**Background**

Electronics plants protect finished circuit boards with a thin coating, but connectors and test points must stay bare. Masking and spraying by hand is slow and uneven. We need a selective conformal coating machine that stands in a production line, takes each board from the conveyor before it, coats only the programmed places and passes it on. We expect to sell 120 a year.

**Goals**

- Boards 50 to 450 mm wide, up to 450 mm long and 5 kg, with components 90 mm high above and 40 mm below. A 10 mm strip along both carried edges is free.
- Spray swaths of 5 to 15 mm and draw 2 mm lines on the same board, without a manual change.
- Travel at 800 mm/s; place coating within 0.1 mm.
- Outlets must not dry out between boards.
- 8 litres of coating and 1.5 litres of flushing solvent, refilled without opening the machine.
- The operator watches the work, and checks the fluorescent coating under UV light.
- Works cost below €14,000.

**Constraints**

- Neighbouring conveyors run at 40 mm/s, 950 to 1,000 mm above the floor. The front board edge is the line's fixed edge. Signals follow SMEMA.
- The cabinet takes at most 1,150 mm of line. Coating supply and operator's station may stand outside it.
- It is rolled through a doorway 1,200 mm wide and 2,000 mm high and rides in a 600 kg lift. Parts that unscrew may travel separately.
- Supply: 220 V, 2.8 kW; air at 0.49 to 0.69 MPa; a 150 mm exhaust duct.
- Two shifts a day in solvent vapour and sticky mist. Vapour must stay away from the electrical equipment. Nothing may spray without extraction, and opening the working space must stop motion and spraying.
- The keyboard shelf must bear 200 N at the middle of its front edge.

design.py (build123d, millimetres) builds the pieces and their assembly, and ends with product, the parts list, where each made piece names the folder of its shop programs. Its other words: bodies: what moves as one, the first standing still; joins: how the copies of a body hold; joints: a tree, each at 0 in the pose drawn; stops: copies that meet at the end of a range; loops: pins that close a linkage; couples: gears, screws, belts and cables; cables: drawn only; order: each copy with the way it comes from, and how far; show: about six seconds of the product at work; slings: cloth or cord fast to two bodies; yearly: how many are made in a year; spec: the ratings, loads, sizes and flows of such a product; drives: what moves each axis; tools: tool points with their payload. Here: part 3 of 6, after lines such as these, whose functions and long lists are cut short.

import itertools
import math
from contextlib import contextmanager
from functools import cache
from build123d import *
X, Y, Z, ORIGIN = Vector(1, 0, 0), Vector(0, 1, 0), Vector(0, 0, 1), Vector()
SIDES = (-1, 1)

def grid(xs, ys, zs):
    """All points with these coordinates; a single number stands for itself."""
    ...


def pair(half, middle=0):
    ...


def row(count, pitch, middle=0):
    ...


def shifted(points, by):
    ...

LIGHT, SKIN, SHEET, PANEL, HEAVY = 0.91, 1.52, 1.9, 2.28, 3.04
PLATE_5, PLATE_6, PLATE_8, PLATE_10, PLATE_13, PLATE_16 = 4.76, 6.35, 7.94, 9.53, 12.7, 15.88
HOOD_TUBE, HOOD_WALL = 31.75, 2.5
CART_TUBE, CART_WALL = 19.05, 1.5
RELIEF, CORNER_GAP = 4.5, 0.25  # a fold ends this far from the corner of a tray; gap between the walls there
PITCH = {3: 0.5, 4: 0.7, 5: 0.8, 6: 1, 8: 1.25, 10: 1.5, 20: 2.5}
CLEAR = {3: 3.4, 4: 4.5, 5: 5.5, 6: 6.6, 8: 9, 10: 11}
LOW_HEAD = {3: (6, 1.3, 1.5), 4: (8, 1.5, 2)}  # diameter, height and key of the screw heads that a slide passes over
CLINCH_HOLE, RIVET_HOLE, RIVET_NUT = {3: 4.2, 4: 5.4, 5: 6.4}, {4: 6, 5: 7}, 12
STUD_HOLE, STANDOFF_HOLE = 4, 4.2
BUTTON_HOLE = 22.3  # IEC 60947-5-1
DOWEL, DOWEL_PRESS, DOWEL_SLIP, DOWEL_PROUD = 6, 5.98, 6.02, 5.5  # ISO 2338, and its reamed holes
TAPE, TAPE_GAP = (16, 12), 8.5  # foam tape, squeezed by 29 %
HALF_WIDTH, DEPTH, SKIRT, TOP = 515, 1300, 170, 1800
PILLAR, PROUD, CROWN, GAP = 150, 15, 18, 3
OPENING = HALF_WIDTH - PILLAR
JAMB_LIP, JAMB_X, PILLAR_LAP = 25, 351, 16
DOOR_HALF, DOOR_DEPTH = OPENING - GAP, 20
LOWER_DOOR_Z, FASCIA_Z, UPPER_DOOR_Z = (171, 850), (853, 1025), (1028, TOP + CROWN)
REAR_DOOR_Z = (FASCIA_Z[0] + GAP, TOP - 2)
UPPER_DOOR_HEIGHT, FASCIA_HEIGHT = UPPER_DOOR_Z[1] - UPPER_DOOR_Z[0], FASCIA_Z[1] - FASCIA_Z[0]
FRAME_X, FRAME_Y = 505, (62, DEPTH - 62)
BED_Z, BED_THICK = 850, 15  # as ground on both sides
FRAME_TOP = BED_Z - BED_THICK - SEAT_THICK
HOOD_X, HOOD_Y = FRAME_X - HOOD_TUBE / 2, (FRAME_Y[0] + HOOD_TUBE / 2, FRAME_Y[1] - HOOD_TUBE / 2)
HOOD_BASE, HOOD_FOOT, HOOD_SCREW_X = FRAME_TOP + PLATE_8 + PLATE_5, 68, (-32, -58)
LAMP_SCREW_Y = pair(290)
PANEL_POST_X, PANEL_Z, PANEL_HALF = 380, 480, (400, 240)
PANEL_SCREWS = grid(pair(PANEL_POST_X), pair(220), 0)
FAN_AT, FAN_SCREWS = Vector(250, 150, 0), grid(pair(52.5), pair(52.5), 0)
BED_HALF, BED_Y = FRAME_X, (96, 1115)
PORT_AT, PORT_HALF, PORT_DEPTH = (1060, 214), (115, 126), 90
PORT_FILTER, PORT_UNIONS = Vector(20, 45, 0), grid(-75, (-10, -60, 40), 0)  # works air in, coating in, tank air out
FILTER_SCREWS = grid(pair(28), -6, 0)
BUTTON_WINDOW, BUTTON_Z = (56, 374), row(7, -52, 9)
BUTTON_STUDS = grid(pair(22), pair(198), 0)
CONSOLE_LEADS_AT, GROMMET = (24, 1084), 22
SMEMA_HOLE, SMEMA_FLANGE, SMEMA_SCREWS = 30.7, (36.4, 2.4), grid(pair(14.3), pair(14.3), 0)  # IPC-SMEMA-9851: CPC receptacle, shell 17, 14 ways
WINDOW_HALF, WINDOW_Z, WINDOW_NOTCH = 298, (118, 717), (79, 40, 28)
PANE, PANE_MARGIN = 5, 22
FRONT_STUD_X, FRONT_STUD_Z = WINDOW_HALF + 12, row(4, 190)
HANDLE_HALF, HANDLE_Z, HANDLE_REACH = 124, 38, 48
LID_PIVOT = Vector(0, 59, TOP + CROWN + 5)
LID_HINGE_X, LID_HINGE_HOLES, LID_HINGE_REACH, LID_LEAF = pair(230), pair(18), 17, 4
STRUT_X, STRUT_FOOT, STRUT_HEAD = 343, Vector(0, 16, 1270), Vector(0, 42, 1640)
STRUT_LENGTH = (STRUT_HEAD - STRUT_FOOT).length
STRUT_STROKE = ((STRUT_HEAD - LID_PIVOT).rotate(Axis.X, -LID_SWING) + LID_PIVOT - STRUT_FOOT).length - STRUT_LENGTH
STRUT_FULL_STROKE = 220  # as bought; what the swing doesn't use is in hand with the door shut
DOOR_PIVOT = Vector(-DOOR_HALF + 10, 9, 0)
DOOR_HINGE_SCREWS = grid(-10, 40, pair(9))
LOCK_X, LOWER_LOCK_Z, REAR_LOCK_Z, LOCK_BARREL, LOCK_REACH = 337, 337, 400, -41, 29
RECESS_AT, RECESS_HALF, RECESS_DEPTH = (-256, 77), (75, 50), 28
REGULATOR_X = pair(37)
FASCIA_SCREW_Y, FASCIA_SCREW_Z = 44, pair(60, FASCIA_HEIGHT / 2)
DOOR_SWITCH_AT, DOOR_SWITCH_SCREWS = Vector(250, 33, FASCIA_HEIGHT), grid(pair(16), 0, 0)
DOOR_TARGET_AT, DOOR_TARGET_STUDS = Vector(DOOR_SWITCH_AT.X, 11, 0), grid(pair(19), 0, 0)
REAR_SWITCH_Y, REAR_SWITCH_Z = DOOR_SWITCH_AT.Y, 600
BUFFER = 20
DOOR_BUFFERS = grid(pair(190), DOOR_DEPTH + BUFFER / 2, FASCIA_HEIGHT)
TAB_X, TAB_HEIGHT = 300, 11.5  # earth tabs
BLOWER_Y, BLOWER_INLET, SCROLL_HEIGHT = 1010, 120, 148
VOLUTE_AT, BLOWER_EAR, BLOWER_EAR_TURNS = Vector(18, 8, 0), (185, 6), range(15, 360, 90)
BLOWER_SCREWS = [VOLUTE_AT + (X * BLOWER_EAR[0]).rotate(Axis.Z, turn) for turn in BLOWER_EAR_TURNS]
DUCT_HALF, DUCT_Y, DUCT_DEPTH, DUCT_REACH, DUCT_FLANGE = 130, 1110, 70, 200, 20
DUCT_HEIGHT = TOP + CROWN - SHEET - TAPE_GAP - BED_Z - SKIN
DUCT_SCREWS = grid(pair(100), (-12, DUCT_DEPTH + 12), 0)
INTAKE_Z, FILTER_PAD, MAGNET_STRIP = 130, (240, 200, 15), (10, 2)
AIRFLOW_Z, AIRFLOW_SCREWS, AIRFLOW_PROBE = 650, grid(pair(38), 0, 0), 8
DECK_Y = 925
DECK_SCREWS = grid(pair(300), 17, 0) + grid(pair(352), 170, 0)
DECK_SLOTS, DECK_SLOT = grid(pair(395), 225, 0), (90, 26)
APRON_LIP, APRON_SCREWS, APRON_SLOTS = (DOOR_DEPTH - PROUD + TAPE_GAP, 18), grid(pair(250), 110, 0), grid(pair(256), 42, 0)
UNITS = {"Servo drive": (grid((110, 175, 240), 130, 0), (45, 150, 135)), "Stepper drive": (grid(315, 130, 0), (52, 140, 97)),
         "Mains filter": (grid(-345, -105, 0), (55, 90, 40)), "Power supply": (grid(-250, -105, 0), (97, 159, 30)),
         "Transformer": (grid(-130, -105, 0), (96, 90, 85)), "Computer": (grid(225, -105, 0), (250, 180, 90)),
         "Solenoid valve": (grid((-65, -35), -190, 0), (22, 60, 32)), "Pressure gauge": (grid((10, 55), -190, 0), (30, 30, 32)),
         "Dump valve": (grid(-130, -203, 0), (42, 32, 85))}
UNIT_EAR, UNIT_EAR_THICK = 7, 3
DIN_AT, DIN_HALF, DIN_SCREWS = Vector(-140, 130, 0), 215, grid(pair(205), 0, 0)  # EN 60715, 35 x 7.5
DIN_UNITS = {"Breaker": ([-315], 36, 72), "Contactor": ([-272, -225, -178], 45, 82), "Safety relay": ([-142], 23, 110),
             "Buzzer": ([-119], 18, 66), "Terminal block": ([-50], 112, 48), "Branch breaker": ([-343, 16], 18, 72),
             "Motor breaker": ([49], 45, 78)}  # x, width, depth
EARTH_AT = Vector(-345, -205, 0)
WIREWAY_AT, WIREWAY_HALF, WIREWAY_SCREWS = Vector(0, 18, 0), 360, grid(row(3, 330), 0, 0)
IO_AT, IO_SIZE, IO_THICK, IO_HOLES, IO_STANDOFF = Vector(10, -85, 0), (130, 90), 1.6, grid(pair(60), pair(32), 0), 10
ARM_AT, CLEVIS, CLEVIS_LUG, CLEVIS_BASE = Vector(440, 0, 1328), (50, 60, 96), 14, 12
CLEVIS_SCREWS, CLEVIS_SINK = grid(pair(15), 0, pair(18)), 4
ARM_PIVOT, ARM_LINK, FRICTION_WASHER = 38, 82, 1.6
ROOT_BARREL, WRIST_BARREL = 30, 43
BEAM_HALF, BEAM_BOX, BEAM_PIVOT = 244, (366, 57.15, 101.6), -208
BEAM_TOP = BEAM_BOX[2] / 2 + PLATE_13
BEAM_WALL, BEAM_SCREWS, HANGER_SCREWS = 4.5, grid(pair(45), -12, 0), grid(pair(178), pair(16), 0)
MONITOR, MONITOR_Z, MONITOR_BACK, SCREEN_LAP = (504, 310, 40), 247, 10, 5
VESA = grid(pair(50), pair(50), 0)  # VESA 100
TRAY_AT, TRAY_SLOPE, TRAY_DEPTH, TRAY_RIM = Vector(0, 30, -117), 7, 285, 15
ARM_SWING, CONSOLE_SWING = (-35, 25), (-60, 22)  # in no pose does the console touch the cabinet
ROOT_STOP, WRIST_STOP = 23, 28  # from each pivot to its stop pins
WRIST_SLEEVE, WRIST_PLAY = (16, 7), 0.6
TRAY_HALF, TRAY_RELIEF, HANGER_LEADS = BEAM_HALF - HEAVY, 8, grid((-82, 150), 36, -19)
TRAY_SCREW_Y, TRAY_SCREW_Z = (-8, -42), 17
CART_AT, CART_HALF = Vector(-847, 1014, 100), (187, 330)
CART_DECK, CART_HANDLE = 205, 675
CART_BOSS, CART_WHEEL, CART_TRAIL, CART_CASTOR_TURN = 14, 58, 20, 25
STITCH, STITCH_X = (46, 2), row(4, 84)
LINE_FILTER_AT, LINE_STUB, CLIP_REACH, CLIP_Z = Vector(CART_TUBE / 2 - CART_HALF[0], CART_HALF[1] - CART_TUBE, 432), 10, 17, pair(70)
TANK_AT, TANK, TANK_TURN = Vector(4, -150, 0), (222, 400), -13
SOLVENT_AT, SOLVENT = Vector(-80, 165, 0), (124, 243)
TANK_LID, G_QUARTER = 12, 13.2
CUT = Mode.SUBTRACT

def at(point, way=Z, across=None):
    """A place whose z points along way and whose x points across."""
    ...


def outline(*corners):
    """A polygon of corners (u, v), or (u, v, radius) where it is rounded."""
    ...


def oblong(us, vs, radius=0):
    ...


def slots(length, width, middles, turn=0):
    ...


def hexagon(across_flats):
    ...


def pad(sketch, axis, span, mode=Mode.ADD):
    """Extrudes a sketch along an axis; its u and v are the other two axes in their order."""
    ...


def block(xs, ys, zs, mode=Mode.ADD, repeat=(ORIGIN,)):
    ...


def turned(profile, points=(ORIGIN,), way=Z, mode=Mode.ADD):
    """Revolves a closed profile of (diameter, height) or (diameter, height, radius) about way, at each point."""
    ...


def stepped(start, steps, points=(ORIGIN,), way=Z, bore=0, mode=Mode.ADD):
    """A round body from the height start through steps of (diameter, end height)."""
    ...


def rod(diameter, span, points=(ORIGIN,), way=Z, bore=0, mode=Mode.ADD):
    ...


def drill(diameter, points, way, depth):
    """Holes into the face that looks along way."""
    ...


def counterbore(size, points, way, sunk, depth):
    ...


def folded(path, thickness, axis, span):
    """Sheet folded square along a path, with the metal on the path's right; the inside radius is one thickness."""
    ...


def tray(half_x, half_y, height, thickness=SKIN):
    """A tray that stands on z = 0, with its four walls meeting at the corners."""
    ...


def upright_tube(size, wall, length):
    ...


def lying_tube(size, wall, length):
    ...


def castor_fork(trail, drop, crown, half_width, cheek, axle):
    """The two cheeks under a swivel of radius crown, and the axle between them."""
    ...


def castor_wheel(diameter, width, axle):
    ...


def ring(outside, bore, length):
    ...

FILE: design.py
def make_port_recess():
    with BuildPart() as recess:
        tray(PORT_HALF[0] + SKIN, PORT_HALF[1] + SKIN, PORT_DEPTH)
        drill(CLINCH_HOLE[4], shifted(FILTER_SCREWS, PORT_FILTER), -Z, SKIN)
        drill(12.3, PORT_UNIONS, -Z, SKIN)
        drill(14, [PORT_FILTER], -Z, SKIN)  # for the plug of the pressure switch
    return recess.part


def make_button_plate():
    with BuildPart() as plate:
        pad(oblong(pair(36), pair(207), 3), "z", (-SKIN, 0))
        drill(BUTTON_HOLE, grid(0, BUTTON_Z, 0), Z, SKIN)
        drill(CLEAR[4], BUTTON_STUDS, Z, SKIN)
    return plate.part


def door_shell(half, height, sides, bottom, top):
    """A face with its four edges folded back by these depths; zero is the middle of its lower front edge."""
    folded([(half, sides), (half, 0), (-half, 0), (-half, sides)], SKIN, "z", (RELIEF, height - RELIEF))
    folded([(bottom, 0), (0, 0), (0, height), (top, height)], SKIN, "x", pair(half - RELIEF))


def lid_hinge_holes(side):
    return grid([x + dx for x in LID_HINGE_X for dx in LID_HINGE_HOLES], LID_PIVOT.Y + side * LID_HINGE_REACH, TOP + CROWN)


def front_studs():
    return grid(pair(FRONT_STUD_X), 0, [sum(WINDOW_Z) / 2 + z for z in FRONT_STUD_Z])


def make_upper_door():
    (sill, head), (wide, narrow, deep), top = WINDOW_Z, WINDOW_NOTCH, LID_PIVOT.Y + PROUD - GAP / 2
    right = [(narrow, head - deep, 2), (wide, head, 2), (WINDOW_HALF, head, 1), (WINDOW_HALF, sill, 1)]
    with BuildPart() as door:
        door_shell(DOOR_HALF, UPPER_DOOR_HEIGHT, DOOR_DEPTH, DOOR_DEPTH, top)
        block(pair(SKIN / 2), (RELIEF, top), (UPPER_DOOR_HEIGHT - CROWN, UPPER_DOOR_HEIGHT - SKIN - CORNER_GAP), repeat=grid(pair(DOOR_HALF - SKIN / 2), 0, 0))
        block(pair(DOOR_HALF), (RELIEF, top), (UPPER_DOOR_HEIGHT - SKIN, UPPER_DOOR_HEIGHT))
        pad(outline(*right, *[(-x, z, r) for x, z, r in reversed(right)]), "y", (0, SKIN), CUT)
        drill(STUD_HOLE, front_studs(), -Y, SKIN)
        drill(STUD_HOLE, shifted(DOOR_TARGET_STUDS, DOOR_TARGET_AT), -Z, SKIN)
        drill(CLEAR[6], grid(pair(HANDLE_HALF), 0, HANDLE_Z), -Y, SKIN)
        drill(CLINCH_HOLE[5], shifted(lid_hinge_holes(-1), Vector(0, PROUD, -UPPER_DOOR_Z[0])), Z, SKIN)
    return door.part


def make_front_window():
    with BuildPart() as pane:
        pad(oblong(pair(WINDOW_HALF + PANE_MARGIN), pair((WINDOW_Z[1] - WINDOW_Z[0]) / 2 + 12), 5), "y", (0, PANE))
        drill(5.5, grid(pair(FRONT_STUD_X), 0, FRONT_STUD_Z), -Y, PANE)
    return pane.part


def swing_door(height, lock_z):
    with BuildPart() as door:
        door_shell(DOOR_HALF, height, DOOR_DEPTH, DOOR_DEPTH, DOOR_DEPTH)
        block(pair(SKIN / 2), (RELIEF, DOOR_DEPTH), (0, height), repeat=grid(pair(DOOR_HALF - SKIN / 2), 0, 0))
        pad(slots(106.5, 22.5, [(LOCK_X, lock_z)], 90), "y", (0, SKIN), CUT)
    return door.part


def make_lower_door():
    return swing_door(LOWER_DOOR_Z[1] - LOWER_DOOR_Z[0], LOWER_LOCK_Z)


def rear_target_place():
    return at(Vector(DOOR_HALF, DOOR_TARGET_AT.Y, REAR_SWITCH_Z), -X, Z)


def make_rear_door():
    with BuildPart() as door:
        add(swing_door(REAR_DOOR_Z[1] - REAR_DOOR_Z[0], REAR_LOCK_Z))
        drill(STUD_HOLE, [(rear_target_place() * Pos(p)).position for p in DOOR_TARGET_STUDS], X, SKIN)
    return door.part


def make_fascia():
    with BuildPart() as fascia:
        door_shell(OPENING, FASCIA_HEIGHT, 70, DOOR_DEPTH, 50)
        pad(oblong(pair(RECESS_HALF[0], RECESS_AT[0]), pair(RECESS_HALF[1], RECESS_AT[1]), 1), "y", (0, SKIN), CUT)
        drill(CLEAR[5], grid(OPENING, FASCIA_SCREW_Y + PROUD, FASCIA_SCREW_Z), X, 2 * OPENING)
        drill(CLINCH_HOLE[4], shifted(DOOR_SWITCH_SCREWS, DOOR_SWITCH_AT) + DOOR_BUFFERS, Z, SKIN)
    return fascia.part


def make_regulator_recess():
    with BuildPart() as recess:
        tray(RECESS_HALF[0] + SKIN, RECESS_HALF[1] + SKIN, RECESS_DEPTH)
        drill(28.5, grid(REGULATOR_X, 0, 0), -Z, SKIN)
    return recess.part


def make_regulator_plate():
    with BuildPart() as plate:
        pad(oblong(pair(RECESS_HALF[0] - 2), pair(RECESS_HALF[1] - 2), 2), "z", (0, SKIN))
        drill(28.5, grid(REGULATOR_X, 0, 0), -Z, SKIN)
    return plate.part


def make_handle_post():
    with BuildPart() as post:
        turned([(0, 0), (33, 0), (33, HANDLE_REACH + 16, 15), (0, HANDLE_REACH + 16)])
        rod(29, (4, 20), grid(0, 0, HANDLE_REACH), X, mode=CUT)
        drill(6, [ORIGIN], -Z, 16)
    return post.part


def make_handle_bar():
    return ring(29, 25, 2 * HANDLE_HALF - 8)


def hinge_leaf(side, knuckles, bore):
    """A leaf of the butt hinge; zero is on the pin."""
    with BuildPart() as leaf:
        pad(oblong(pair(30), sorted((side * 5.5, side * 26)), 2), "z", (-5, LID_LEAF - 5))
        for span in knuckles:
            rod(9.6, span, way=X)
            block(span, (side * 3, side * 8), (-4.5, LID_LEAF - 5))
        rod(bore, pair(30), way=X, mode=CUT if side < 0 else Mode.ADD)
        drill(CLEAR[5], grid(LID_HINGE_HOLES, side * LID_HINGE_REACH, -5), -Z, LID_LEAF)
    return leaf.part


def make_hinge_arm():
    """The goose neck of a concealed hinge; zero is on the pin."""
    with BuildPart() as arm:
        pad(outline((0, -4), (22, -4, 6), (22, 24, 6), (-10, 24), (-10, 50), (-13, 50), (-13, 18), (16.5, 18, 1), (16.5, 4, 1), (0, 4)), "z", pair(16))
        stepped(-24, [(4, -16), (8, 16), (4, 24)])
        drill(CLEAR[5], DOOR_HINGE_SCREWS, X, 3)
    return arm.part


def make_hinge_fork():
    back = SKIN - DOOR_PIVOT.Y
    with BuildPart() as fork:
        block((-4.5, 16), (back, back + 1.5), pair(30))
        block(pair(4.5), (back, 4.5), pair(3.95), repeat=grid(0, 0, pair(20.05)))
        rod(4.06, pair(25), mode=CUT)
    return fork.part


def make_lock_case():
    """A flush lock with its lever folded in; z points out of the door."""
    with BuildPart() as lock:
        pad(slots(116, 30, [ORIGIN], 90), "z", (0, 4))
        pad(slots(106, 22, [ORIGIN], 90), "z", (-17, 0))
        pad(slots(82, 22, [(0, 12)], 90), "z", (1, 4), CUT)
        pad(slots(76, 18, [(0, 11)], 90), "z", (1, 5))
        drill(8, grid(0, -18, 5), Z, 2)
        stepped(4, [(19.2, 0), (16.1, -17)], grid(0, LOCK_BARREL, 0), mode=CUT)
        drill(4, grid(0, pair(15, 15), -17), -Z, 10)
    return lock.part


def make_lock_barrel():
    with BuildPart() as barrel:
        stepped(-LOCK_REACH, [(18, -17.1), (16, 0.1), (19, 5)])
        block(pair(4), pair(4), (-LOCK_REACH - 2.8, -LOCK_REACH))
        block(pair(0.8), pair(4), (1, 5), CUT)
        drill(4, grid(0, 0, -LOCK_REACH - 2.8), -Z, 12)
    return barrel.part


def make_lock_tongue():
    with BuildPart() as tongue:
        pad(oblong((-10, 37), pair(9), 5), "z", (-HEAVY, 0))
        block(pair(4.1), pair(4.1), (-HEAVY, 0), CUT)
    return tongue.part


def make_lock_clamp():
    with BuildPart() as clamp:
        folded([(17, -SKIN), (17, -19), (-17, -19), (-17, -SKIN)], SKIN, "y", pair(24, 15))
        drill(CLEAR[4], grid(0, pair(15, 15), -19), -Z, SKIN)
    return clamp.part


def strut_pin(collar, spigot):
    """Zero is in the middle of the gas spring's eye; the spigot is welded in, the groove takes a DIN 6799 clip."""
    with BuildPart() as pin:
        turned([(0, -collar - spigot), (6, -collar - spigot), (6, -collar), (12, -collar), (12, -4.1), (7.9, -4.1), (7.9, 4.1), (6, 4.1),
                (6, 4.85), (7.9, 4.85), (7.9, 6.5), (6.9, 7), (0, 7)])
    return pin.part


def make_pillar_pin():
    return strut_pin(OPENING - HEAVY - STRUT_X, 3)


def make_door_pin():
    return strut_pin(DOOR_HALF - SKIN - HEAVY - STRUT_X, 3)


def make_strut_lug():
    with BuildPart() as lug:
        pad(outline((-52, -35, 2), (-30, -35, 5), (11, -11, 8), (11, 11, 8), (-30, 35, 5), (-52, 35, 2)), "x", pair(HEAVY / 2))
        drill(6.2, grid(HEAVY / 2, 0, 0), X, HEAVY)
    return lug.part


def make_strut_pad():
    with BuildPart() as plate:
        pad(oblong((-10, 34), pair(35), 4), "x", pair(HEAVY / 2))
        drill(6.2, grid(HEAVY / 2, 0, 0), X, HEAVY)
    return plate.part


def strut_eye():
    rod(16, pair(4), way=X)
    drill(8, grid(4, 0, 0), X, 8)


def make_strut_tube():
    """From its eye along z; the piston ends the door's swing at the mouth."""
    with BuildPart() as tube:
        stepped(6, [(8, 20), (18, 320)])
        stepped(30, [(15, 40 + STRUT_FULL_STROKE), (8.06, 320)], mode=CUT)
        strut_eye()
    return tube.part


def make_strut_rod():
    closed = STRUT_LENGTH + STRUT_STROKE - STRUT_FULL_STROKE
    with BuildPart() as piston:
        stepped(6, [(8, closed - 40), (14.9, closed - 30)])
        strut_eye()
    return piston.part


# ======================================================================== Controls on the outside: z points out of the panel
def contact_block():
    stepped(-16, [(22, 0)])
    block(pair(7), pair(7), (-36, -16))


def make_push_button():
    with BuildPart() as button:
        contact_block()
        turned([(16, 0), (26, 0), (26, 1), (23, 2.5), (16, 2.5)])
    return button.part


def make_button_cap():
    return ring(16, 0, 3)


def make_selector_knob():
    with BuildPart() as knob:
        stepped(0, [(16, 2.5), (21, 8)])
        pad(slots(22, 7, [ORIGIN], 90), "z", (8, 20))
    return knob.part


def make_stop_button():
    with BuildPart() as button:
        contact_block()
        turned([(0, 0), (29, 0), (29, 12), (20, 12), (20, 18), (40, 20), (40, 33, 6), (0, 33)])
    return button.part


def make_stop_guard():
    with BuildPart() as guard:
        turned([(BUTTON_HOLE, 0), (84, 0), (80, 38), (73, 38), (73, 2), (BUTTON_HOLE, 2)])
        block(pair(29), pair(50), (0, 38), Mode.INTERSECT)
        block(pair(1.5), pair(27), (0, 12), repeat=grid(pair(27.5), 0, 0))
    return guard.part


def make_isolator_front():
    with BuildPart() as front:
        pad(oblong(pair(32), pair(33), 3), "z", (0, 6))
        rod(22, (-12, 0))
    return front.part


def make_isolator_knob():
    with BuildPart() as knob:
        turned([(0, 6), (60, 6), (58, 16, 2), (0, 16)])
        pad(slots(56, 14, [ORIGIN], 105), "z", (16, 30))
    return knob.part


def make_isolator_contacts():
    with BuildPart() as contacts:
        rod(56, (0, 50))
        drill(22, [ORIGIN], -Z, 13)
    return contacts.part


def make_legend_ring():
    return ring(62, BUTTON_HOLE, 1)


def make_regulator():
    with BuildPart() as regulator:
        pad(oblong(pair(17.5), pair(17.5), 3), "z", (-52, 0))
        turned([(0, 0), (28, 0), (28, 11), (10, 11), (10, 15), (26, 15), (26, 31, 3), (0, 31)])
    return regulator.part


def panel_fitting(thread, flats, length, bore):
    with BuildPart() as fitting:
        pad(hexagon(flats), "z", (0, 5))
        stepped(-14, [(thread, 5), (flats - 2, length)])
        drill(bore, grid(0, 0, length), Z, length + 14)
    return fitting.part


def make_smema_socket():
    side, flange = SMEMA_FLANGE
    contacts = grid(row(3, 4), pair(5.4), 16) + grid(row(4, 4), pair(1.8), 16)
    with BuildPart() as socket:
        pad(oblong(pair(side / 2), pair(side / 2), 3), "z", (0, flange))
        stepped(-12, [(24, -3), (26.5, 0), (24, 16)])
        drill(2.6, contacts, Z, 10)
        drill(CLEAR[3], SMEMA_SCREWS, -Z, flange)
    return socket.part


def make_grommet():
    with BuildPart() as grommet:
        stepped(-SKIN - 2, [(GROMMET + 2, -SKIN), (GROMMET, 0), (GROMMET + 5, 2)], bore=GROMMET - 5)
    return grommet.part


def make_air_filter():
    """Filter regulator with bowl, knob, gauge and an elbow whose plug for the works' air hose points out of the recess."""
    with BuildPart() as unit:
        block(pair(35), pair(12), (0, 2))
        pad(oblong(pair(20), pair(20), 4), "z", (2, 46))
        stepped(-105, [(10, -90), (36, -20), (30, 62)], grid(0, 0, 25), Y)
        rod(40, (46, 64))
        rod(13, (20, 40), grid(0, 8, 25), X)
        stepped(16, [(17, 36), (15, 52), (11, 72)], grid(40, 8, 0))  # coupling plug DN 7.2
        drill(7.2, grid(40, 8, 72), Z, 47)
        drill(CLEAR[4], FILTER_SCREWS, -Z, 2)
    return unit.part


def make_door_switch():
    with BuildPart() as switch:
        pad(oblong(pair(24), pair(9), 2), "z", (0, 13))
        drill(CLEAR[4], DOOR_SWITCH_SCREWS, -Z, 13)
    return switch.part


def make_door_target():
    with BuildPart() as target:
        pad(oblong(pair(26), pair(7), 2), "z", (0, 5))
        block(pair(12), pair(7), (5, 13))
        drill(CLEAR[4], DOOR_TARGET_STUDS, -Z, 5)
    return target.part


def make_door_buffer():
    with BuildPart() as buffer:
        rod(BUFFER, (0, 10))
        counterbore(4, grid(0, 0, 10), Z, 4, 10)
    return buffer.part


# ======================================================================== Exhaust
def make_blower_scroll():
    with BuildSketch(mode=Mode.PRIVATE) as volute:
        with Locations(VOLUTE_AT):
            Circle(140)
    with BuildSketch(mode=Mode.PRIVATE) as ears:
        with Locations(VOLUTE_AT), PolarLocations(BLOWER_EAR[0] - 25, 4, BLOWER_EAR_TURNS[0]):
            SlotOverall(76, 26)
    with BuildPart() as scroll:
        pad(volute.sketch, "z", (0, 125))
        rod(150, (40, 220), grid(80, 0, 78), Y)  # 150 mm duct
        pad(ears.sketch, "z", (0, BLOWER_EAR[1]))
        rod(276, (6, 122), [VOLUTE_AT], mode=CUT)
        rod(146, (42, 220), grid(80, 0, 78), Y, mode=CUT)
        for z in row(13, 11):  # finger guard
            block(pair(math.sqrt(73.8 ** 2 - z ** 2), 80), (216, 219), pair(1, 78 + z))
        rod(180, (0, 10))
        stepped(122, [(150, 132), (124, SCROLL_HEIGHT)])
        drill(BLOWER_INLET, [ORIGIN], -Z, 10)
        drill(20, grid(0, 0, SCROLL_HEIGHT), Z, 26)
        drill(CLEAR[5], BLOWER_SCREWS, -Z, BLOWER_EAR[1])
    return scroll.part


def make_blower_motor():
    """Zero is on the scroll's flange."""
    with BuildSketch(mode=Mode.PRIVATE) as fins:
        with PolarLocations(58, 28):
            Rectangle(14, 3)
    with BuildPart() as motor:
        stepped(0, [(116, 22), (108, 130)])
        pad(fins.sketch, "z", (26, 130))
        stepped(8, [(8, 12), (14, 30)], grid(pair(42), pair(42), 0))
        rod(14, (116, 130), grid(pair(42), pair(42), 0))
        turned([(0, 130), (134, 130), (134, 156), (131, 158), (131, 188, 16), (0, 188)])
        for turn in range(25, 360, 90):  # screws of the fan cowl
            turned([(0, 65), (8, 65), (8, 69.5, 1.5), (0, 69.5)], [Z * 138], X.rotate(Axis.Z, turn))
        for diameter in (40, 60, 80):
            rod(diameter + 10, (184, 188), bore=diameter, mode=CUT)
        pad(oblong(pair(39), (36, 124), 6), "y", (-82, -50))
        pad(oblong(pair(32), (42, 118), 14), "y", (-104, -82))
        rod(7, (82, 85), grid(pair(33), 0, (42, 118)), -Y)
        stepped(39, [(20, 44), (16, 58)], grid(0, -69, 98), X)
        stepped(0, [(14.1, 30), (60.4, 110)], mode=CUT)
    return motor.part


def make_blower_impeller():
    with BuildSketch(mode=Mode.PRIVATE) as blades:
        with PolarLocations(82, 16):
            Rectangle(28, 1.5, rotation=30)
    with BuildPart() as impeller:
        stepped(-36, [(200, -33), (14, 30.1), (60, 109.9)])
        pad(blades.sketch, "z", (-128, -36))
        rod(200, (-130, -128), bore=135)
    return impeller.part


def deck_nuts():
    return shifted(DUCT_SCREWS, Y * (DUCT_Y - DECK_Y)) + [Vector(p.X, DEPTH - p.Y - DECK_Y) for p in APRON_SCREWS]

def apron_plate(edge):
    """Reaches out between the pillars, with slits for their jambs; zero is on the cabinet's face."""
    jamb = FRAME_Y[0]
    block(pair(OPENING - 2), (edge, jamb - 3), (0, SKIN))
    block(pair(OPENING - JAMB_LIP - 2), (jamb - 3, jamb + 0.5), (0, SKIN))
    block(pair(HOOD_X - HOOD_TUBE / 2 - 1), (jamb + 0.5, BED_Y[0] + 2), (0, SKIN))
    block(pair(15), (-15, 10), (0, SKIN), repeat=APRON_SCREWS)
    drill(CLEAR[4], APRON_SCREWS, -Z, SKIN)


def make_rear_apron():
    """A sill that runs out between the two rear doors."""
    with BuildPart() as apron:
        apron_plate(GAP - PROUD)
    return apron.part


def make_front_apron():
    """Its lip carries the foam tape that the fascia squeezes."""
    lip, height = APRON_LIP
    with BuildPart() as apron:
        folded([(2 * lip, 0), (lip, 0), (lip, height)], SKIN, "x", pair(OPENING - 2))
        apron_plate(2 * lip)
        pad(slots(*DECK_SLOT, APRON_SLOTS), "z", (0, SKIN), CUT)
    return apron.part


def foam_tape(half):
    """Zero is on its sticky side."""
    with BuildPart() as tape:
        block(pair(half), (-TAPE[1], 0), (0, TAPE[0]))
    return tape.part


def make_apron_seal():
    return foam_tape(OPENING - 2)


def make_side_seal():
    return foam_tape(DEPTH / 2 - FRAME_Y[0] - 1)


def make_deck():
    """With bed, aprons, shelves and foam tape it shuts the coating chamber off from the electrical bay; its rear edge stands on the frame."""
    rear, drop = FRAME_Y[1] - 25 - DECK_Y, FRAME_TOP - BED_Z
    with BuildPart() as deck:
        folded([(BED_Y[1] - DECK_Y, SKIN), (rear, SKIN), (rear, drop)], SKIN, "x", pair(HOOD_X - HOOD_FOOT - 2))
        block(pair(365), (0, rear - 10), (0, SKIN))
        block(pair(BED_HALF), (BED_Y[1] - DECK_Y, rear - 10), (0, SKIN))
        pad(slots(*DECK_SLOT, DECK_SLOTS), "z", (0, SKIN), CUT)
        drill(CLEAR[4], DECK_SCREWS, -Z, SKIN)
        drill(CLINCH_HOLE[4], deck_nuts(), -Z, SKIN)
    return deck.part


def make_deck_grommet():
    with BuildPart() as grommet:
        for grow, span in ((2, (-2, 0)), (0, (0, SKIN)), (6, (SKIN, SKIN + 2))):
            pad(slots(DECK_SLOT[0] + grow, DECK_SLOT[1] + grow, [ORIGIN]), "z", span)
        pad(slots(DECK_SLOT[0] - 5, DECK_SLOT[1] - 5, [ORIGIN]), "z", (-2, SKIN + 2), CUT)
    return grommet.part


def make_duct_front():
    """The riser's front with its intake slots low down, then the floor and end of the plenum under the blower."""
    floor = DUCT_HEIGHT - 80
    with BuildPart() as wall:
        folded([(-DUCT_FLANGE, SKIN), (0, SKIN), (0, floor), (-DUCT_REACH, floor), (-DUCT_REACH, DUCT_HEIGHT)], SKIN, "x", pair(DUCT_HALF))
        pad(slots(100, 10, grid(pair(58), row(10, 18, INTAKE_Z), 0)), "y", (0, SKIN), CUT)
        drill(CLEAR[4], [p for p in DUCT_SCREWS if p.Y < 0], -Z, SKIN)
    return wall.part


def make_duct_back():
    with BuildPart() as wall:
        folded([(DUCT_DEPTH, DUCT_HEIGHT), (DUCT_DEPTH, SKIN), (DUCT_DEPTH + DUCT_FLANGE, SKIN)], SKIN, "x", pair(DUCT_HALF))
        drill(CLEAR[4], [p for p in DUCT_SCREWS if p.Y > 0], -Z, SKIN)
        drill(RIVET_HOLE[4], shifted(AIRFLOW_SCREWS, Vector(0, DUCT_DEPTH, AIRFLOW_Z)), Y, SKIN)
        drill(AIRFLOW_PROBE + 1, grid(0, DUCT_DEPTH, AIRFLOW_Z), Y, SKIN)
    return wall.part


def make_airflow_switch():
    """A diaphragm switch on a pitot probe, which reaches into the duct; it closes only while air flows."""
    with BuildPart() as switch:
        pad(slots(90, 20, [ORIGIN]), "z", (0, 3))
        stepped(-DUCT_DEPTH / 2, [(AIRFLOW_PROBE, 0), (62, 22), (54, 46)])
        drill(CLEAR[4], AIRFLOW_SCREWS, -Z, 3)
    return switch.part


def make_filter_pad():
    width, height, depth = FILTER_PAD
    with BuildPart() as filter_pad:
        pad(oblong(pair(width / 2), pair(height / 2), 4), "z", (MAGNET_STRIP[1], depth))
    return filter_pad.part


def make_filter_magnet():
    (width, height, _), (rim, thick) = FILTER_PAD, MAGNET_STRIP
    with BuildPart() as frame:
        pad(oblong(pair(width / 2), pair(height / 2), 4), "z", (0, thick))
        block(pair(width / 2 - rim), pair(height / 2 - rim), (0, thick), CUT)
    return frame.part


def make_duct_seal():
    with BuildPart() as seal:
        for grow, mode in ((9, Mode.ADD), (-7, CUT)):
            block(pair(DUCT_HALF + grow), (-DUCT_REACH - grow, DUCT_DEPTH + grow), (-TAPE[1], 0), mode)
    return seal.part


def make_duct_cheek():
    floor, lap = DUCT_HEIGHT - 80, 3
    with BuildPart() as cheek:
        pad(outline((-lap, 0), (DUCT_DEPTH + lap, 0), (DUCT_DEPTH + lap, DUCT_HEIGHT), (-DUCT_REACH - lap, DUCT_HEIGHT), (-DUCT_REACH - lap, floor - lap, 3),
                    (-lap, floor - lap, 3)), "x", pair(SKIN / 2))
    return cheek.part


# ======================================================================== Electrics: z points away from the plate
def unit_screws(name):
    width, height, _ = UNITS[name][1]
    return grid(pair(width / 2 - 20) if width > 90 else 0, pair(height / 2 + UNIT_EAR), 0)


def plate_nuts():
    ears = [p + q for name, (middles, _) in UNITS.items() for p in middles for q in unit_screws(name)]
    return ears + shifted(DIN_SCREWS, DIN_AT) + shifted(WIREWAY_SCREWS, WIREWAY_AT)


def make_electrical_plate():
    with BuildPart() as plate:
        pad(oblong(pair(PANEL_HALF[0]), pair(PANEL_HALF[1]), 5), "z", (-PANEL, 0))
        drill(CLEAR[5], PANEL_SCREWS, Z, PANEL)
        drill(CLINCH_HOLE[4], plate_nuts(), Z, PANEL)
        drill(STANDOFF_HOLE, shifted(IO_HOLES, IO_AT), Z, PANEL)
        drill(CLINCH_HOLE[5], [EARTH_AT], Z, PANEL)
    return plate.part


def unit_case(name):
    """A case on a base with an ear at each end; gives its width, height and depth."""
    width, height, depth = UNITS[name][1]
    block(pair(width / 2), pair(height / 2 + 2 * UNIT_EAR), (0, UNIT_EAR_THICK))
    block(pair(width / 2), pair(height / 2), (0, depth))
    drill(CLEAR[4], unit_screws(name), -Z, UNIT_EAR_THICK)
    return width, height, depth


def motor_drive(name):
    """Cooling fins on one side; in front the power terminals, and the sockets for command and encoder."""
    with BuildPart() as drive:
        width, height, depth = unit_case(name)
        block((width / 2 - 10, width / 2), pair(height / 2), pair(3), CUT, grid(0, 0, row(7, 11, depth / 2)))
        block((-19, -7), (-60, 40), (depth, depth + 14))
        block((2, 14), pair(16), (depth, depth + 9), repeat=grid(0, (-45, 5), 0))
        block(pair(16), (50, 64), (depth - 1, depth), CUT)
    return drive.part


def terminal_unit(name):
    with BuildPart() as unit:
        width, height, depth = unit_case(name)
        block(pair(width / 2 - 4), (height / 2 - 14, height / 2), (depth - 12, depth), CUT)
        rod(4, (depth - 12, depth - 8), grid(row(3, width / 5), height / 2 - 7, 0))
    return unit.part


def shrouded_unit(name):
    """Its terminal screws lie in wells that no finger enters (IP20)."""
    with BuildPart() as unit:
        width, height, depth = unit_case(name)
        drill(5, grid(row(3, width / 5), height / 2 - 7, depth), Z, 8)
    return unit.part


def make_transformer():
    with BuildPart() as transformer:
        width, height, depth = unit_case("Transformer")
        block(pair(10), pair(height / 2), (55, depth), CUT, grid(pair(width / 2 - 10), 0, 0))
        block(pair(width / 2), pair(8), (55, depth), CUT, grid(0, pair(height / 2 - 8), 0))
    return transformer.part


def make_computer():
    with BuildPart() as computer:
        width, height, depth = unit_case("Computer")
        block(pair(3.5), pair(height / 2), (depth - 12, depth), CUT, grid(row(18, 13), 0, 0))
        block(pair(15), (height / 2, height / 2 + 6), (35, 47), repeat=grid(row(5, 44), 0, 0))
    return computer.part


def make_pressure_gauge():
    with BuildPart() as gauge:
        *_, depth = unit_case("Pressure gauge")
        block(pair(11), (-2, 11), (depth - 1, depth), CUT)
    return gauge.part


def make_din_rail():
    right = [(13.5, 0), (13.5, 6.5), (17.5, 6.5), (17.5, 7.5), (12.5, 7.5), (12.5, 1)]
    with BuildPart() as rail:
        pad(outline(*right, *[(-y, z) for y, z in reversed(right)]), "x", pair(DIN_HALF))
        drill(CLEAR[4], DIN_SCREWS, -Z, 1)
    return rail.part


def din_unit(name):
    """A case that clips over the rail, with a row of terminals on each shoulder."""
    width, depth = DIN_UNITS[name][1:]
    with BuildPart() as unit:
        block(pair(width / 2), pair(42), (3, depth - 20))
        block(pair(width / 2), pair(22), (3, depth))
        block(pair(width / 2), pair(17), (3, 6.5), CUT)
        block(pair(width / 2), pair(17.5), (6.5, 7.5), CUT)
        drill(5, grid(row(width // 11, 10), pair(32), depth - 20), Z, 5)
    return unit.part


def make_wireway():
    with BuildPart() as wireway:
        block(pair(WIREWAY_HALF), pair(15), (0, 45))
        block(pair(WIREWAY_HALF), pair(13.5), (2, 45), CUT)
        block(pair(5), pair(15), (10, 45), CUT, grid(row(35, 20), 0, 0))
        drill(CLEAR[4], WIREWAY_SCREWS, -Z, 2)
    return wireway.part


def make_earth_lug():
    with BuildPart() as lug:
        rod(10, (0, 1), bore=5.3)
        block((4, 12), pair(2.5), (0, 1))
        rod(5, (9, 19), grid(0, 0, 2.8), X)
    return lug.part


def make_earth_tab():
    with BuildPart() as tab:  # 6.3 x 0.8, IEC 61210
        rod(10, (0, 1.5))
        block(pair(3.15), pair(0.4), (1.5, TAB_HEIGHT))
    return tab.part


def make_io_board():
    with BuildPart() as board:
        block(pair(IO_SIZE[0] / 2), pair(IO_SIZE[1] / 2), (0, IO_THICK))
        drill(3.2, IO_HOLES, -Z, IO_THICK)
    return board.part


def make_bay_fan():
    with BuildPart() as fan:
        pad(oblong(pair(60), pair(60), 6), "z", (0, 25))
        rod(114, (0, 25), bore=44, mode=CUT)
        for turn in (0, 45, 90, 135):
            pad(slots(118, 8, [ORIGIN], turn), "z", (22, 25))
        drill(CLEAR[4], FAN_SCREWS, -Z, 25)
    return fan.part


def make_lamp():
    with BuildPart() as lamp:
        block(pair(11), pair(LAMP_SCREW_Y[1] + 9), (0, 3))
        pad(oblong(pair(11), (2, 30), 9), "y", pair(LAMP_SCREW_Y[1] - 10))
        drill(CLEAR[4], grid(0, LAMP_SCREW_Y, 0), -Z, 3)
    return lamp.part


# ======================================================================== Console
def make_pillar_doubler():
    with BuildPart() as plate:
        pad(oblong(pair(65), (-55, 130), 4), "y", (0, PLATE_6))
        drill(6, CLEVIS_SCREWS, -Y, PLATE_6)
    return plate.part


def stop_pins(web_angles, radius):
    """Where the flanks of the link's web meet a pin at the two ends of a swing, about its pivot."""
    beside = math.degrees(math.asin((PLATE_10 + DOWEL) / 2 / radius))
    return [(X * radius).rotate(Axis.Z, angle + side * beside) for side, angle in zip(SIDES, sorted(web_angles))]


def root_pins():
    return shifted(stop_pins([swing - 90 for swing in ARM_SWING], ROOT_STOP), Vector(0, -ARM_PIVOT, -CLEVIS[2] / 2))


def wrist_pins():
    return shifted(stop_pins([90 - swing for swing in CONSOLE_SWING], WRIST_STOP), X * BEAM_PIVOT)


def make_arm_clevis():
    width, reach, height = CLEVIS
    inner = height / 2 - CLEVIS_LUG
    with BuildPart() as clevis:
        pad(outline((0, -height / 2), (0, height / 2), (-reach, height / 2, 2), (-reach, inner, 2), (-CLEVIS_BASE, inner, 8.5), (-CLEVIS_BASE, -inner, 8.5),
                    (-reach, -inner, 2), (-reach, -height / 2, 2)), "x", pair(width / 2))
        counterbore(6, shifted(CLEVIS_SCREWS, -Y * CLEVIS_BASE), -Y, CLEVIS_SINK, CLEVIS_BASE)
        counterbore(8, grid(0, -ARM_PIVOT, height / 2), Z, 10, CLEVIS_LUG)
        drill(8, grid(0, -ARM_PIVOT, -height / 2), -Z, CLEVIS_LUG)
        drill(DOWEL_PRESS, root_pins(), -Z, CLEVIS_LUG)
    return clevis.part


def barrel(diameter, gap):
    half = gap / 2 - FRICTION_WASHER
    with BuildPart() as part:
        turned([(8.3, -half), (diameter - 1, -half), (diameter, 0.5 - half), (diameter, half - 0.5), (diameter - 1, half), (8.3, half)])
    return part.part


def make_root_barrel():
    return barrel(ROOT_BARREL, CLEVIS[2] - 2 * CLEVIS_LUG)


def make_wrist_barrel():
    return barrel(WRIST_BARREL, BEAM_BOX[2] - WRIST_PLAY)


def make_wrist_sleeve():
    """Floats in the upper chord."""
    return ring(WRIST_SLEEVE[0] - 0.06, 8.2, WRIST_SLEEVE[1])


def make_link_web():
    with BuildPart() as web:
        block(pair(PLATE_10 / 2), (WRIST_BARREL / 2 - ARM_LINK, -ROOT_BARREL / 2), pair(29))
        block(pair(PLATE_10 / 2), (WRIST_BARREL / 2 - ARM_LINK, WRIST_STOP + 6 - ARM_LINK), pair(BEAM_BOX[2] / 2 - 4))
    return web.part


def make_beam_box():
    length, depth, height = BEAM_BOX
    with BuildPart() as box:
        pad(oblong(pair(depth / 2), pair(height / 2)), "x", pair(length / 2))
        pad(oblong(pair(depth / 2 - BEAM_WALL), pair(height / 2 - BEAM_WALL)), "x", pair(length / 2), CUT)
    return box.part


def beam_chord():
    pad(oblong(pair(BEAM_HALF), pair(BEAM_BOX[1] / 2), 4), "z", (0, PLATE_13))


def make_upper_chord():
    with BuildPart() as chord:
        beam_chord()
        drill(WRIST_SLEEVE[0], grid(BEAM_PIVOT, 0, 0), -Z, PLATE_13)
        drill(5, BEAM_SCREWS, -Z, PLATE_13)
    return chord.part


def make_lower_chord():
    with BuildPart() as chord:
        beam_chord()
        drill(8, grid(BEAM_PIVOT, 0, 0), -Z, PLATE_13)
        drill(5, HANGER_SCREWS, -Z, PLATE_13)
        drill(DOWEL_PRESS, wrist_pins(), -Z, PLATE_13)
    return chord.part


def make_monitor_post():
    middle, face = MONITOR_Z - BEAM_TOP, MONITOR_BACK
    with BuildPart() as post:
        folded([(-26, PLATE_5), (face, PLATE_5), (face, middle + 62)], PLATE_5, "x", pair(70))
        drill(CLEAR[5], BEAM_SCREWS, -Z, PLATE_5)
        drill(5, [Vector(p.X, face, middle + p.Y) for p in VESA], -Y, PLATE_5)
    return post.part


def screen_face(lap=0):
    return oblong(pair(MONITOR[0] / 2 - 14 + lap), (20 - lap - MONITOR[1] / 2, MONITOR[1] / 2 - 15 + lap))


def make_monitor():
    """z points from its mounting face to the viewer."""
    width, height, depth = MONITOR
    with BuildPart() as monitor:
        pad(oblong(pair(170), pair(110), 30), "z", (0, depth - 22))
        pad(oblong(pair(width / 2), pair(height / 2), 6), "z", (depth - 22, depth))
        pad(screen_face(), "z", (depth - 5, depth), CUT)
        pad(screen_face(SCREEN_LAP + 1.5), "z", (depth - 7, depth - 5), CUT)  # the panel's seat behind the bezel
        drill(4, VESA, -Z, 10)
    return monitor.part


def make_screen():
    with BuildPart() as screen:
        pad(screen_face(SCREEN_LAP), "z", (MONITOR[2] - 7, MONITOR[2] - 5))
    return screen.part


def tray_place():
    return Pos(TRAY_AT) * Rot(TRAY_SLOPE, 0, 0)


def make_tray_hanger():
    """Under the beam, with a cheek at each end and a wall behind the keyboard."""
    front, rear, drop = -26, HANGER_LEADS[0].Y, -52
    cheek_holes = [(tray_place() * Pos(BEAM_HALF, y, TRAY_SCREW_Z)).position + Z * BEAM_TOP for y in TRAY_SCREW_Y]
    with BuildPart() as hanger:
        folded([(-BEAM_HALF, drop), (-BEAM_HALF, 0), (BEAM_HALF, 0), (BEAM_HALF, drop)], HEAVY, "y", (front, rear - TRAY_RELIEF))
        folded([(0, 0), (rear, 0), (rear, drop - 2)], HEAVY, "x", pair(BEAM_HALF - TRAY_RELIEF))
        pad(slots(24, 10, [(p.X, p.Z) for p in HANGER_LEADS]), "y", (rear - HEAVY, rear), CUT)
        drill(CLEAR[5], HANGER_SCREWS, Z, HEAVY)
        drill(CLEAR[4], cheek_holes, X, 2 * BEAM_HALF)
    return hanger.part


def make_keyboard_tray():
    cheek = outline((0, 8), (0, 30, 3), (-52, 30, 2), (-52, 46, 3), (-68, 46, 4), (-76, TRAY_RIM, 25), (-110, TRAY_RIM), (-110, 8))
    with BuildPart() as shelf:
        folded([(TRAY_HALF, TRAY_RIM), (TRAY_HALF, 0), (-TRAY_HALF, 0), (-TRAY_HALF, TRAY_RIM)], HEAVY, "y", (TRAY_RELIEF - TRAY_DEPTH, 0))
        folded([(-20, 0), (-TRAY_DEPTH, 0), (-TRAY_DEPTH, TRAY_RIM)], HEAVY, "x", pair(TRAY_HALF - TRAY_RELIEF))
        for side in SIDES:
            pad(cheek, "x", (side * TRAY_HALF, side * (TRAY_HALF - HEAVY)))
        drill(CLEAR[4], grid(TRAY_HALF, TRAY_SCREW_Y, TRAY_SCREW_Z), X, 2 * TRAY_HALF)
    return shelf.part


def make_keyboard():
    with BuildPart() as keyboard:
        pad(oblong(pair(180), pair(66), 6), "z", (0, 14))
        block(pair(7.5), pair(7.5), (14, 21), repeat=grid(row(18, 19), row(5, 19, 9.5), 0) + grid(row(3, 19, -142.5) + row(9, 19, 85.5), -47.5, 0))
        block(pair(55, -57), pair(7.5, -47.5), (14, 21))
    return keyboard.part


def make_mouse():
    with BuildPart() as mouse:
        for z, half_x, half_y, y in ((0, 29, 54, 0), (10, 32, 58, 0), (22, 29, 49, -3), (32, 20, 31, -8), (37, 7, 11, -11)):
            with BuildSketch(Plane.XY.offset(z)):
                with Locations((0, y)):
                    Ellipse(half_x, half_y)
        loft()
        rod(20, pair(3), grid(0, 30, 23), X)
    return mouse.part


# ======================================================================== Trolley and tanks
def make_trolley_sill():
    return lying_tube(CART_TUBE, CART_WALL, 2 * CART_HALF[1])


def make_trolley_bar():
    return lying_tube(CART_TUBE, CART_WALL, 2 * (CART_HALF[0] - CART_TUBE))


def make_trolley_upright():
    return upright_tube(CART_TUBE, CART_WALL, CART_HANDLE - CART_TUBE)


def make_trolley_floor():
    with BuildPart() as floor:
        pad(oblong(pair(CART_HALF[0] - 8), (8 - CART_HALF[1], CART_HALF[1] - CART_TUBE - 3), 2), "z", (0, SKIN))
    return floor.part


def make_trolley_deck():
    half, length = CART_HALF
    with BuildPart() as deck:
        folded([(-half, CART_TUBE), (-half, CART_DECK), (half, CART_DECK), (half, CART_TUBE)], SKIN, "y", (-length, length - CART_TUBE))
        drill(TANK[0] + 3, [TANK_AT + Z * CART_DECK], Z, SKIN)
        drill(SOLVENT[0] + 3, [SOLVENT_AT + Z * CART_DECK], Z, SKIN)
    return deck.part


def make_trolley_end():
    half, top = CART_HALF[0] - SKIN, CART_DECK - CART_TUBE - SKIN
    with BuildPart() as end:
        pad(outline((-half, 0), (half, 0), (half, top, SKIN), (-half, top, SKIN)), "y", (0, SKIN))
        block(pair(STITCH[0] / 2), (0, SKIN), (0, STITCH[1]), CUT, grid(STITCH_X, 0, 0))  # for the stitch welds
    return end.part


def make_trolley_back():
    with BuildPart() as back:
        pad(oblong(pair(CART_HALF[0] - 6), (6, CART_HANDLE - 6), 2), "y", (0, SKIN))
    return back.part


def make_hose_clip():
    """Zero is under its foot; it opens toward -y."""
    middle, strip = Y * -CLIP_REACH, 0.6
    with BuildPart() as clip:
        block(pair(6), (-strip, 0), pair(6))
        block(pair(strip / 2), (-CLIP_REACH, 0), pair(6))
        rod(LINE_STUB + 2 * strip, pair(6), [middle])
        rod(LINE_STUB, pair(6), [middle], mode=CUT)
        block(pair(LINE_STUB / 2 - 0.5), (-LINE_STUB, 0), pair(6), CUT, [middle])
    return clip.part


def make_line_filter():
    reach = CLIP_Z[1] + 14
    with BuildPart() as line_filter:
        turned([(4, -reach), (LINE_STUB, -reach), (LINE_STUB, -25), (30, -25, 6), (30, 25, 6), (LINE_STUB, 25), (LINE_STUB, reach), (4, reach)])
    return line_filter.part


def make_castor_boss():
    return ring(17, 8, CART_BOSS)


def make_trolley_castor():
    with BuildPart() as castor:
        pad(hexagon(19), "z", (-5, 0))
        stepped(-14, [(36, -5), (8, 11)])
        castor_fork(CART_TRAIL, CART_AT.Z - CART_BOSS - CART_WHEEL / 2, 17, 11.2, 2, 7)
    return castor.part


def make_trolley_wheel():
    return castor_wheel(CART_WHEEL, 22, 7)


def tank_shell(diameter, height):
    """A pressure vessel with a rim and four pairs of ears for its swing bolts."""
    with BuildSketch(mode=Mode.PRIVATE) as ears:
        with PolarLocations(diameter / 2 + 17, 4):
            with Locations((0, -8), (0, 8)):
                Rectangle(37, 4)
    with BuildPart() as tank:
        turned([(0, 0), (diameter, 0, 8), (diameter, height - 10), (diameter + 22, height - 10), (diameter + 22, height), (diameter - 4, height), (diameter - 4, 3, 6), (0, 3)])
        pad(ears.sketch, "z", (height - 56, height - 24))
    return tank.part


def tank_lid(diameter, height, ports):
    """With four forks for the swing bolts, G1/4 ports and a dip tube under the outlet."""
    with BuildPart(mode=Mode.PRIVATE) as fork:
        for side in SIDES:
            pad(outline((0, 2), (30, 2), (44, TANK_LID + 14), (0, TANK_LID + 14, 8)), "y", (side * 6, side * 11))
    with BuildPart() as lid:
        turned([(0, TANK_LID - 5), (diameter - 12, TANK_LID - 5), (diameter - 4, 0), (diameter + 22, 0), (diameter + 22, TANK_LID, 4), (0, TANK_LID)])
        with PolarLocations(diameter / 2, 4):
            add(fork.part)
        rod(22, (-2, TANK_LID), list(ports.values()))
        rod(16, (14 - height, 0), [ports["outlet"]])
        drill(G_QUARTER, shifted(ports.values(), Z * TANK_LID), Z, height)
    return lid.part


def swing_bolt(eye):
    """With its eye nut; zero is level with the tank's rim."""
    with BuildPart() as bolt:
        rod(22, pair(6), grid(0, 0, -40), Y)
        stepped(-32, [(11.5, TANK_LID + 14), (24, TANK_LID + 27)])
        with Locations(at(Z * (TANK_LID + 27 + eye), X)):
            Torus(eye, eye / 4)
    return bolt.part


def port_nipple(height):
    stepped(-10, [(G_QUARTER, 0), (14, height)])
    pad(hexagon(19), "z", (0, 9))


def make_tank_regulator():
    with BuildPart() as regulator:
        pad(oblong(pair(20), pair(20), 5), "x", (-26, 16))
        stepped(16, [(38, 26), (30, 54)], way=X)
        stepped(-48, [(42, -30), (14, -26)], way=X)
        rod(12, (20, 38))
        drill(G_QUARTER, grid(0, 0, -20), -Z, 12)
    return regulator.part


def riser_pipe(height):
    with BuildPart() as pipe:
        port_nipple(height)
        rod(G_QUARTER, (height, height + 10))
        drill(7, grid(0, 0, -10), -Z, height + 20)
    return pipe.part


def outlet_valve(height):
    """A ball valve with its lever, and a tee with a tube fitting above it."""
    with BuildPart() as valve:
        port_nipple(height)
        pad(hexagon(20), "z", (16, 46))
        rod(9, (0, 18), grid(0, 0, 34), -X)
        block((-21, -18), pair(5), (12, 40))
        pad(hexagon(17), "z", (height - 22, height - 4))
        stepped(0, [(11, 18), (14, 28)], grid(0, 0, height - 13), -X)
        drill(5, grid(0, 0, -10), -Z, height - 3)
        rod(4, (0, 28), grid(0, 0, height - 13), -X, mode=CUT)
    return valve.part


def make_relief_valve():
    with BuildPart() as valve:
        port_nipple(34)
    return valve.part


def make_relief_cap():
    with BuildPart() as cap:
        stepped(34, [(18, 50), (12, 56)])
    return cap.part


# ======================================================================== Standard parts
def cap_screw(size, length):
    head, key = {3: (5.5, 2.5), 4: (7, 3), 5: (8.5, 4), 6: (10, 5), 8: (13, 6), 10: (16, 8)}[size]
    with BuildPart() as screw:
        stepped(-length, [(size, 0), (head, size)])
        pad(hexagon(key), "z", (0.45 * size, size), CUT)
    return screw.part


def button_screw(size, length):
    head, key = {3: (5.7, 2), 4: (7.6, 2.5), 5: (9.5, 3), 6: (10.5, 4)}[size]
    with BuildPart() as screw:
        turned([(0, -length), (size, -length), (size, 0), (head, 0), (0.9 * head, 0.22 * size), (0.8 * size, 0.55 * size), (0, 0.55 * size)])
        pad(hexagon(key), "z", (0.2 * size, size), CUT)
    return screw.part


def low_head_screw(size, length):
    head, height, key = LOW_HEAD[size]
    with BuildPart() as screw:
        stepped(-length, [(size, 0), (head, height)])
        pad(hexagon(key), "z", (-size / 4, height), CUT)
    return screw.part


def hexagon_bolt(size, length):
    with BuildPart() as bolt:
        rod(size, (-length, 0))
        pad(hexagon(13), "z", (0, 5.3))
    return bolt.part


def set_screw(size, length):
    with BuildPart() as screw:
        rod(size, (-length, 0))
        pad(hexagon(size / 2), "z", (-size / 2, 0), CUT)
    return screw.part


def dowel_pin(length):
    end = DOWEL / 10
    with BuildPart() as pin:
        turned([(0, 0), (DOWEL - 2 * end, 0), (DOWEL, end), (DOWEL, length - end), (DOWEL - 2 * end, length), (0, length)])
    return pin.part


def hexagon_nut(size, flats, height):
    with BuildPart() as nut:
        pad(hexagon(flats), "z", (0, height))
        drill(size, [ORIGIN], -Z, height)
    return nut.part


def clinch_nut(size):
    with BuildPart() as nut:
        stepped(-0.9, [(CLINCH_HOLE[size], 0), ({3: 6.3, 4: 7.9, 5: 8.7}[size], min(size / 2, 2))], bore=size)
    return nut.part


def rivet_nut(size):
    with BuildPart() as nut:  # flush head and the bulb behind the wall
        rod(RIVET_HOLE[size], (-RIVET_NUT, 0), bore=size)
        drill(size + 0.3, [ORIGIN], Z, RIVET_NUT / 2)
    return nut.part


def make_toothed_washer():
    return ring(10, 5.3, 0.6)


def make_e_clip():
    with BuildPart() as clip:
        rod(12, (0, 0.7), bore=6)
        block((0, 6), pair(2.6), (0, 0.7), CUT)
    return clip.part


# ======================================================================== List of pieces
PIECES = {}
WHITE, BLACK, BLUE = "#e9ebe6 paint", "black paint", "#3d62b0 paint"
DARK = "#2c2d30 paint"
STEEL, CRS, GALVANISED = "mild steel S235", "steel DC01", "galvanised steel DX51D"
ALUMINIUM, EXTRUDED, ALUMINIUM_SHEET, STAINLESS = "aluminium 6061-T6", "aluminium 6063-T6", "aluminium 5052-H32", "stainless steel 304"


def made(material, finish, *names):
    for name in names:
        PIECES[name] = {"folder": name.lower().replace(" ", "_"), "material": material, "finish": finish}


def bought(name, sold_as, finish, grams, material="steel", threads=(), **more):
    PIECES[name] = {"bought": sold_as, "finish": finish, "material": material, "grams": grams, **({"threads": threads} if threads else {}), **more}


def female(size, points, way, depth, pitch=None):
    return [{"male": False, "d": size, "pitch": pitch or PITCH[size], "from": p, "to": p - way * depth} for p in points]


def male(size, pitch, start, end, way=Z):
    return [{"male": True, "d": size, "pitch": pitch, "from": way * start, "to": way * end}]


made(STEEL, BLACK, "Frame post", "Side rail", "Cross member", "Door rail", "Hood post", "Hood rail", "Roof rail", "Panel post", "Post cap", "Hood foot", "Bed pad",
     "Corner plate")
made(CRS, BLACK, "Floor pan")
made(STEEL, "chrome", "Bed")
made(STEEL, "light grey paint", "Gantry foot", "Gantry post", "Gantry beam", "Gantry tie", "Drive seat", "Follower seat")
made(ALUMINIUM, "aluminium", "Motor housing", "Z motor housing", "Tail block", "Bearing cap", "X saddle", "Y saddle", "Z saddle", "Follower riser", "Z base",
     "Head plate", "Valve bracket", "Front stand", "Rear stand", "Rail carrier", "Crank")
made(ALUMINIUM, DARK, "Idler plate", "Front drive plate", "Rear drive plate", "Idler cover")
made(EXTRUDED, DARK, "Conveyor rail")
made(EXTRUDED, "aluminium", "Bridge")
made(STAINLESS, "stainless steel", "X cover", "Y cover", "Z cover", "Wear strip", "Drip pan", "Pan end", "Soak stand", "Stop bracket",
     "Front chain guard", "Rear chain guard", "Idler guard", "Return guide", "Entry guide", "Bed cover",
     "Trolley sill", "Trolley bar", "Trolley upright", "Trolley floor", "Trolley deck", "Trolley end", "Trolley back", "Castor boss")
made("stainless steel 303", "stainless steel", "Idler spacer", "Soak cup", "Hexagon shaft", "Wrist sleeve")
made(CRS, "zinc steel", "X chain bracket", "Y chain bracket", "Stepper bracket", "Bellows post", "Lock tongue", "Lock clamp",
     "Sensor bracket", "Sensor flag", "Tensioner bracket")
made("acetal (POM)", "black plastic", "Crank grip", "Stop tip")
made(CRS, WHITE, "Left skin", "Right skin", "Roof", "Upper door", "Lower door", "Rear door", "Fascia", "Access panel", "Access ledge", "Port recess",
     "Regulator recess", "Left baffle", "Right baffle", "Strut lug", "Strut pad", "Tray hanger", "Keyboard tray")
made(CRS, WHITE, "Left front pillar", "Right front pillar", "Left rear pillar", "Right rear pillar", "Front shelf", "Rear shelf")
made(STEEL, WHITE, "Pillar pin", "Door pin", "Pillar doubler", "Root barrel", "Wrist barrel", "Link web", "Monitor post", "Roof bearer", "Skin rail")
made(ALUMINIUM, WHITE, "Arm clevis", "Beam box", "Upper chord", "Lower chord")
made(ALUMINIUM_SHEET, BLUE, "Button plate", "Regulator plate")
made("acrylic", "#1f2580 plastic", "Front window", "Side window")
made(GALVANISED, "zinc steel", "Front strip", "Side strip", "Electrical plate", "Deck", "Front apron", "Rear apron")
made(CRS, "light grey paint", "Duct front", "Duct back", "Duct cheek")
made("FR4", "green", "IO board")
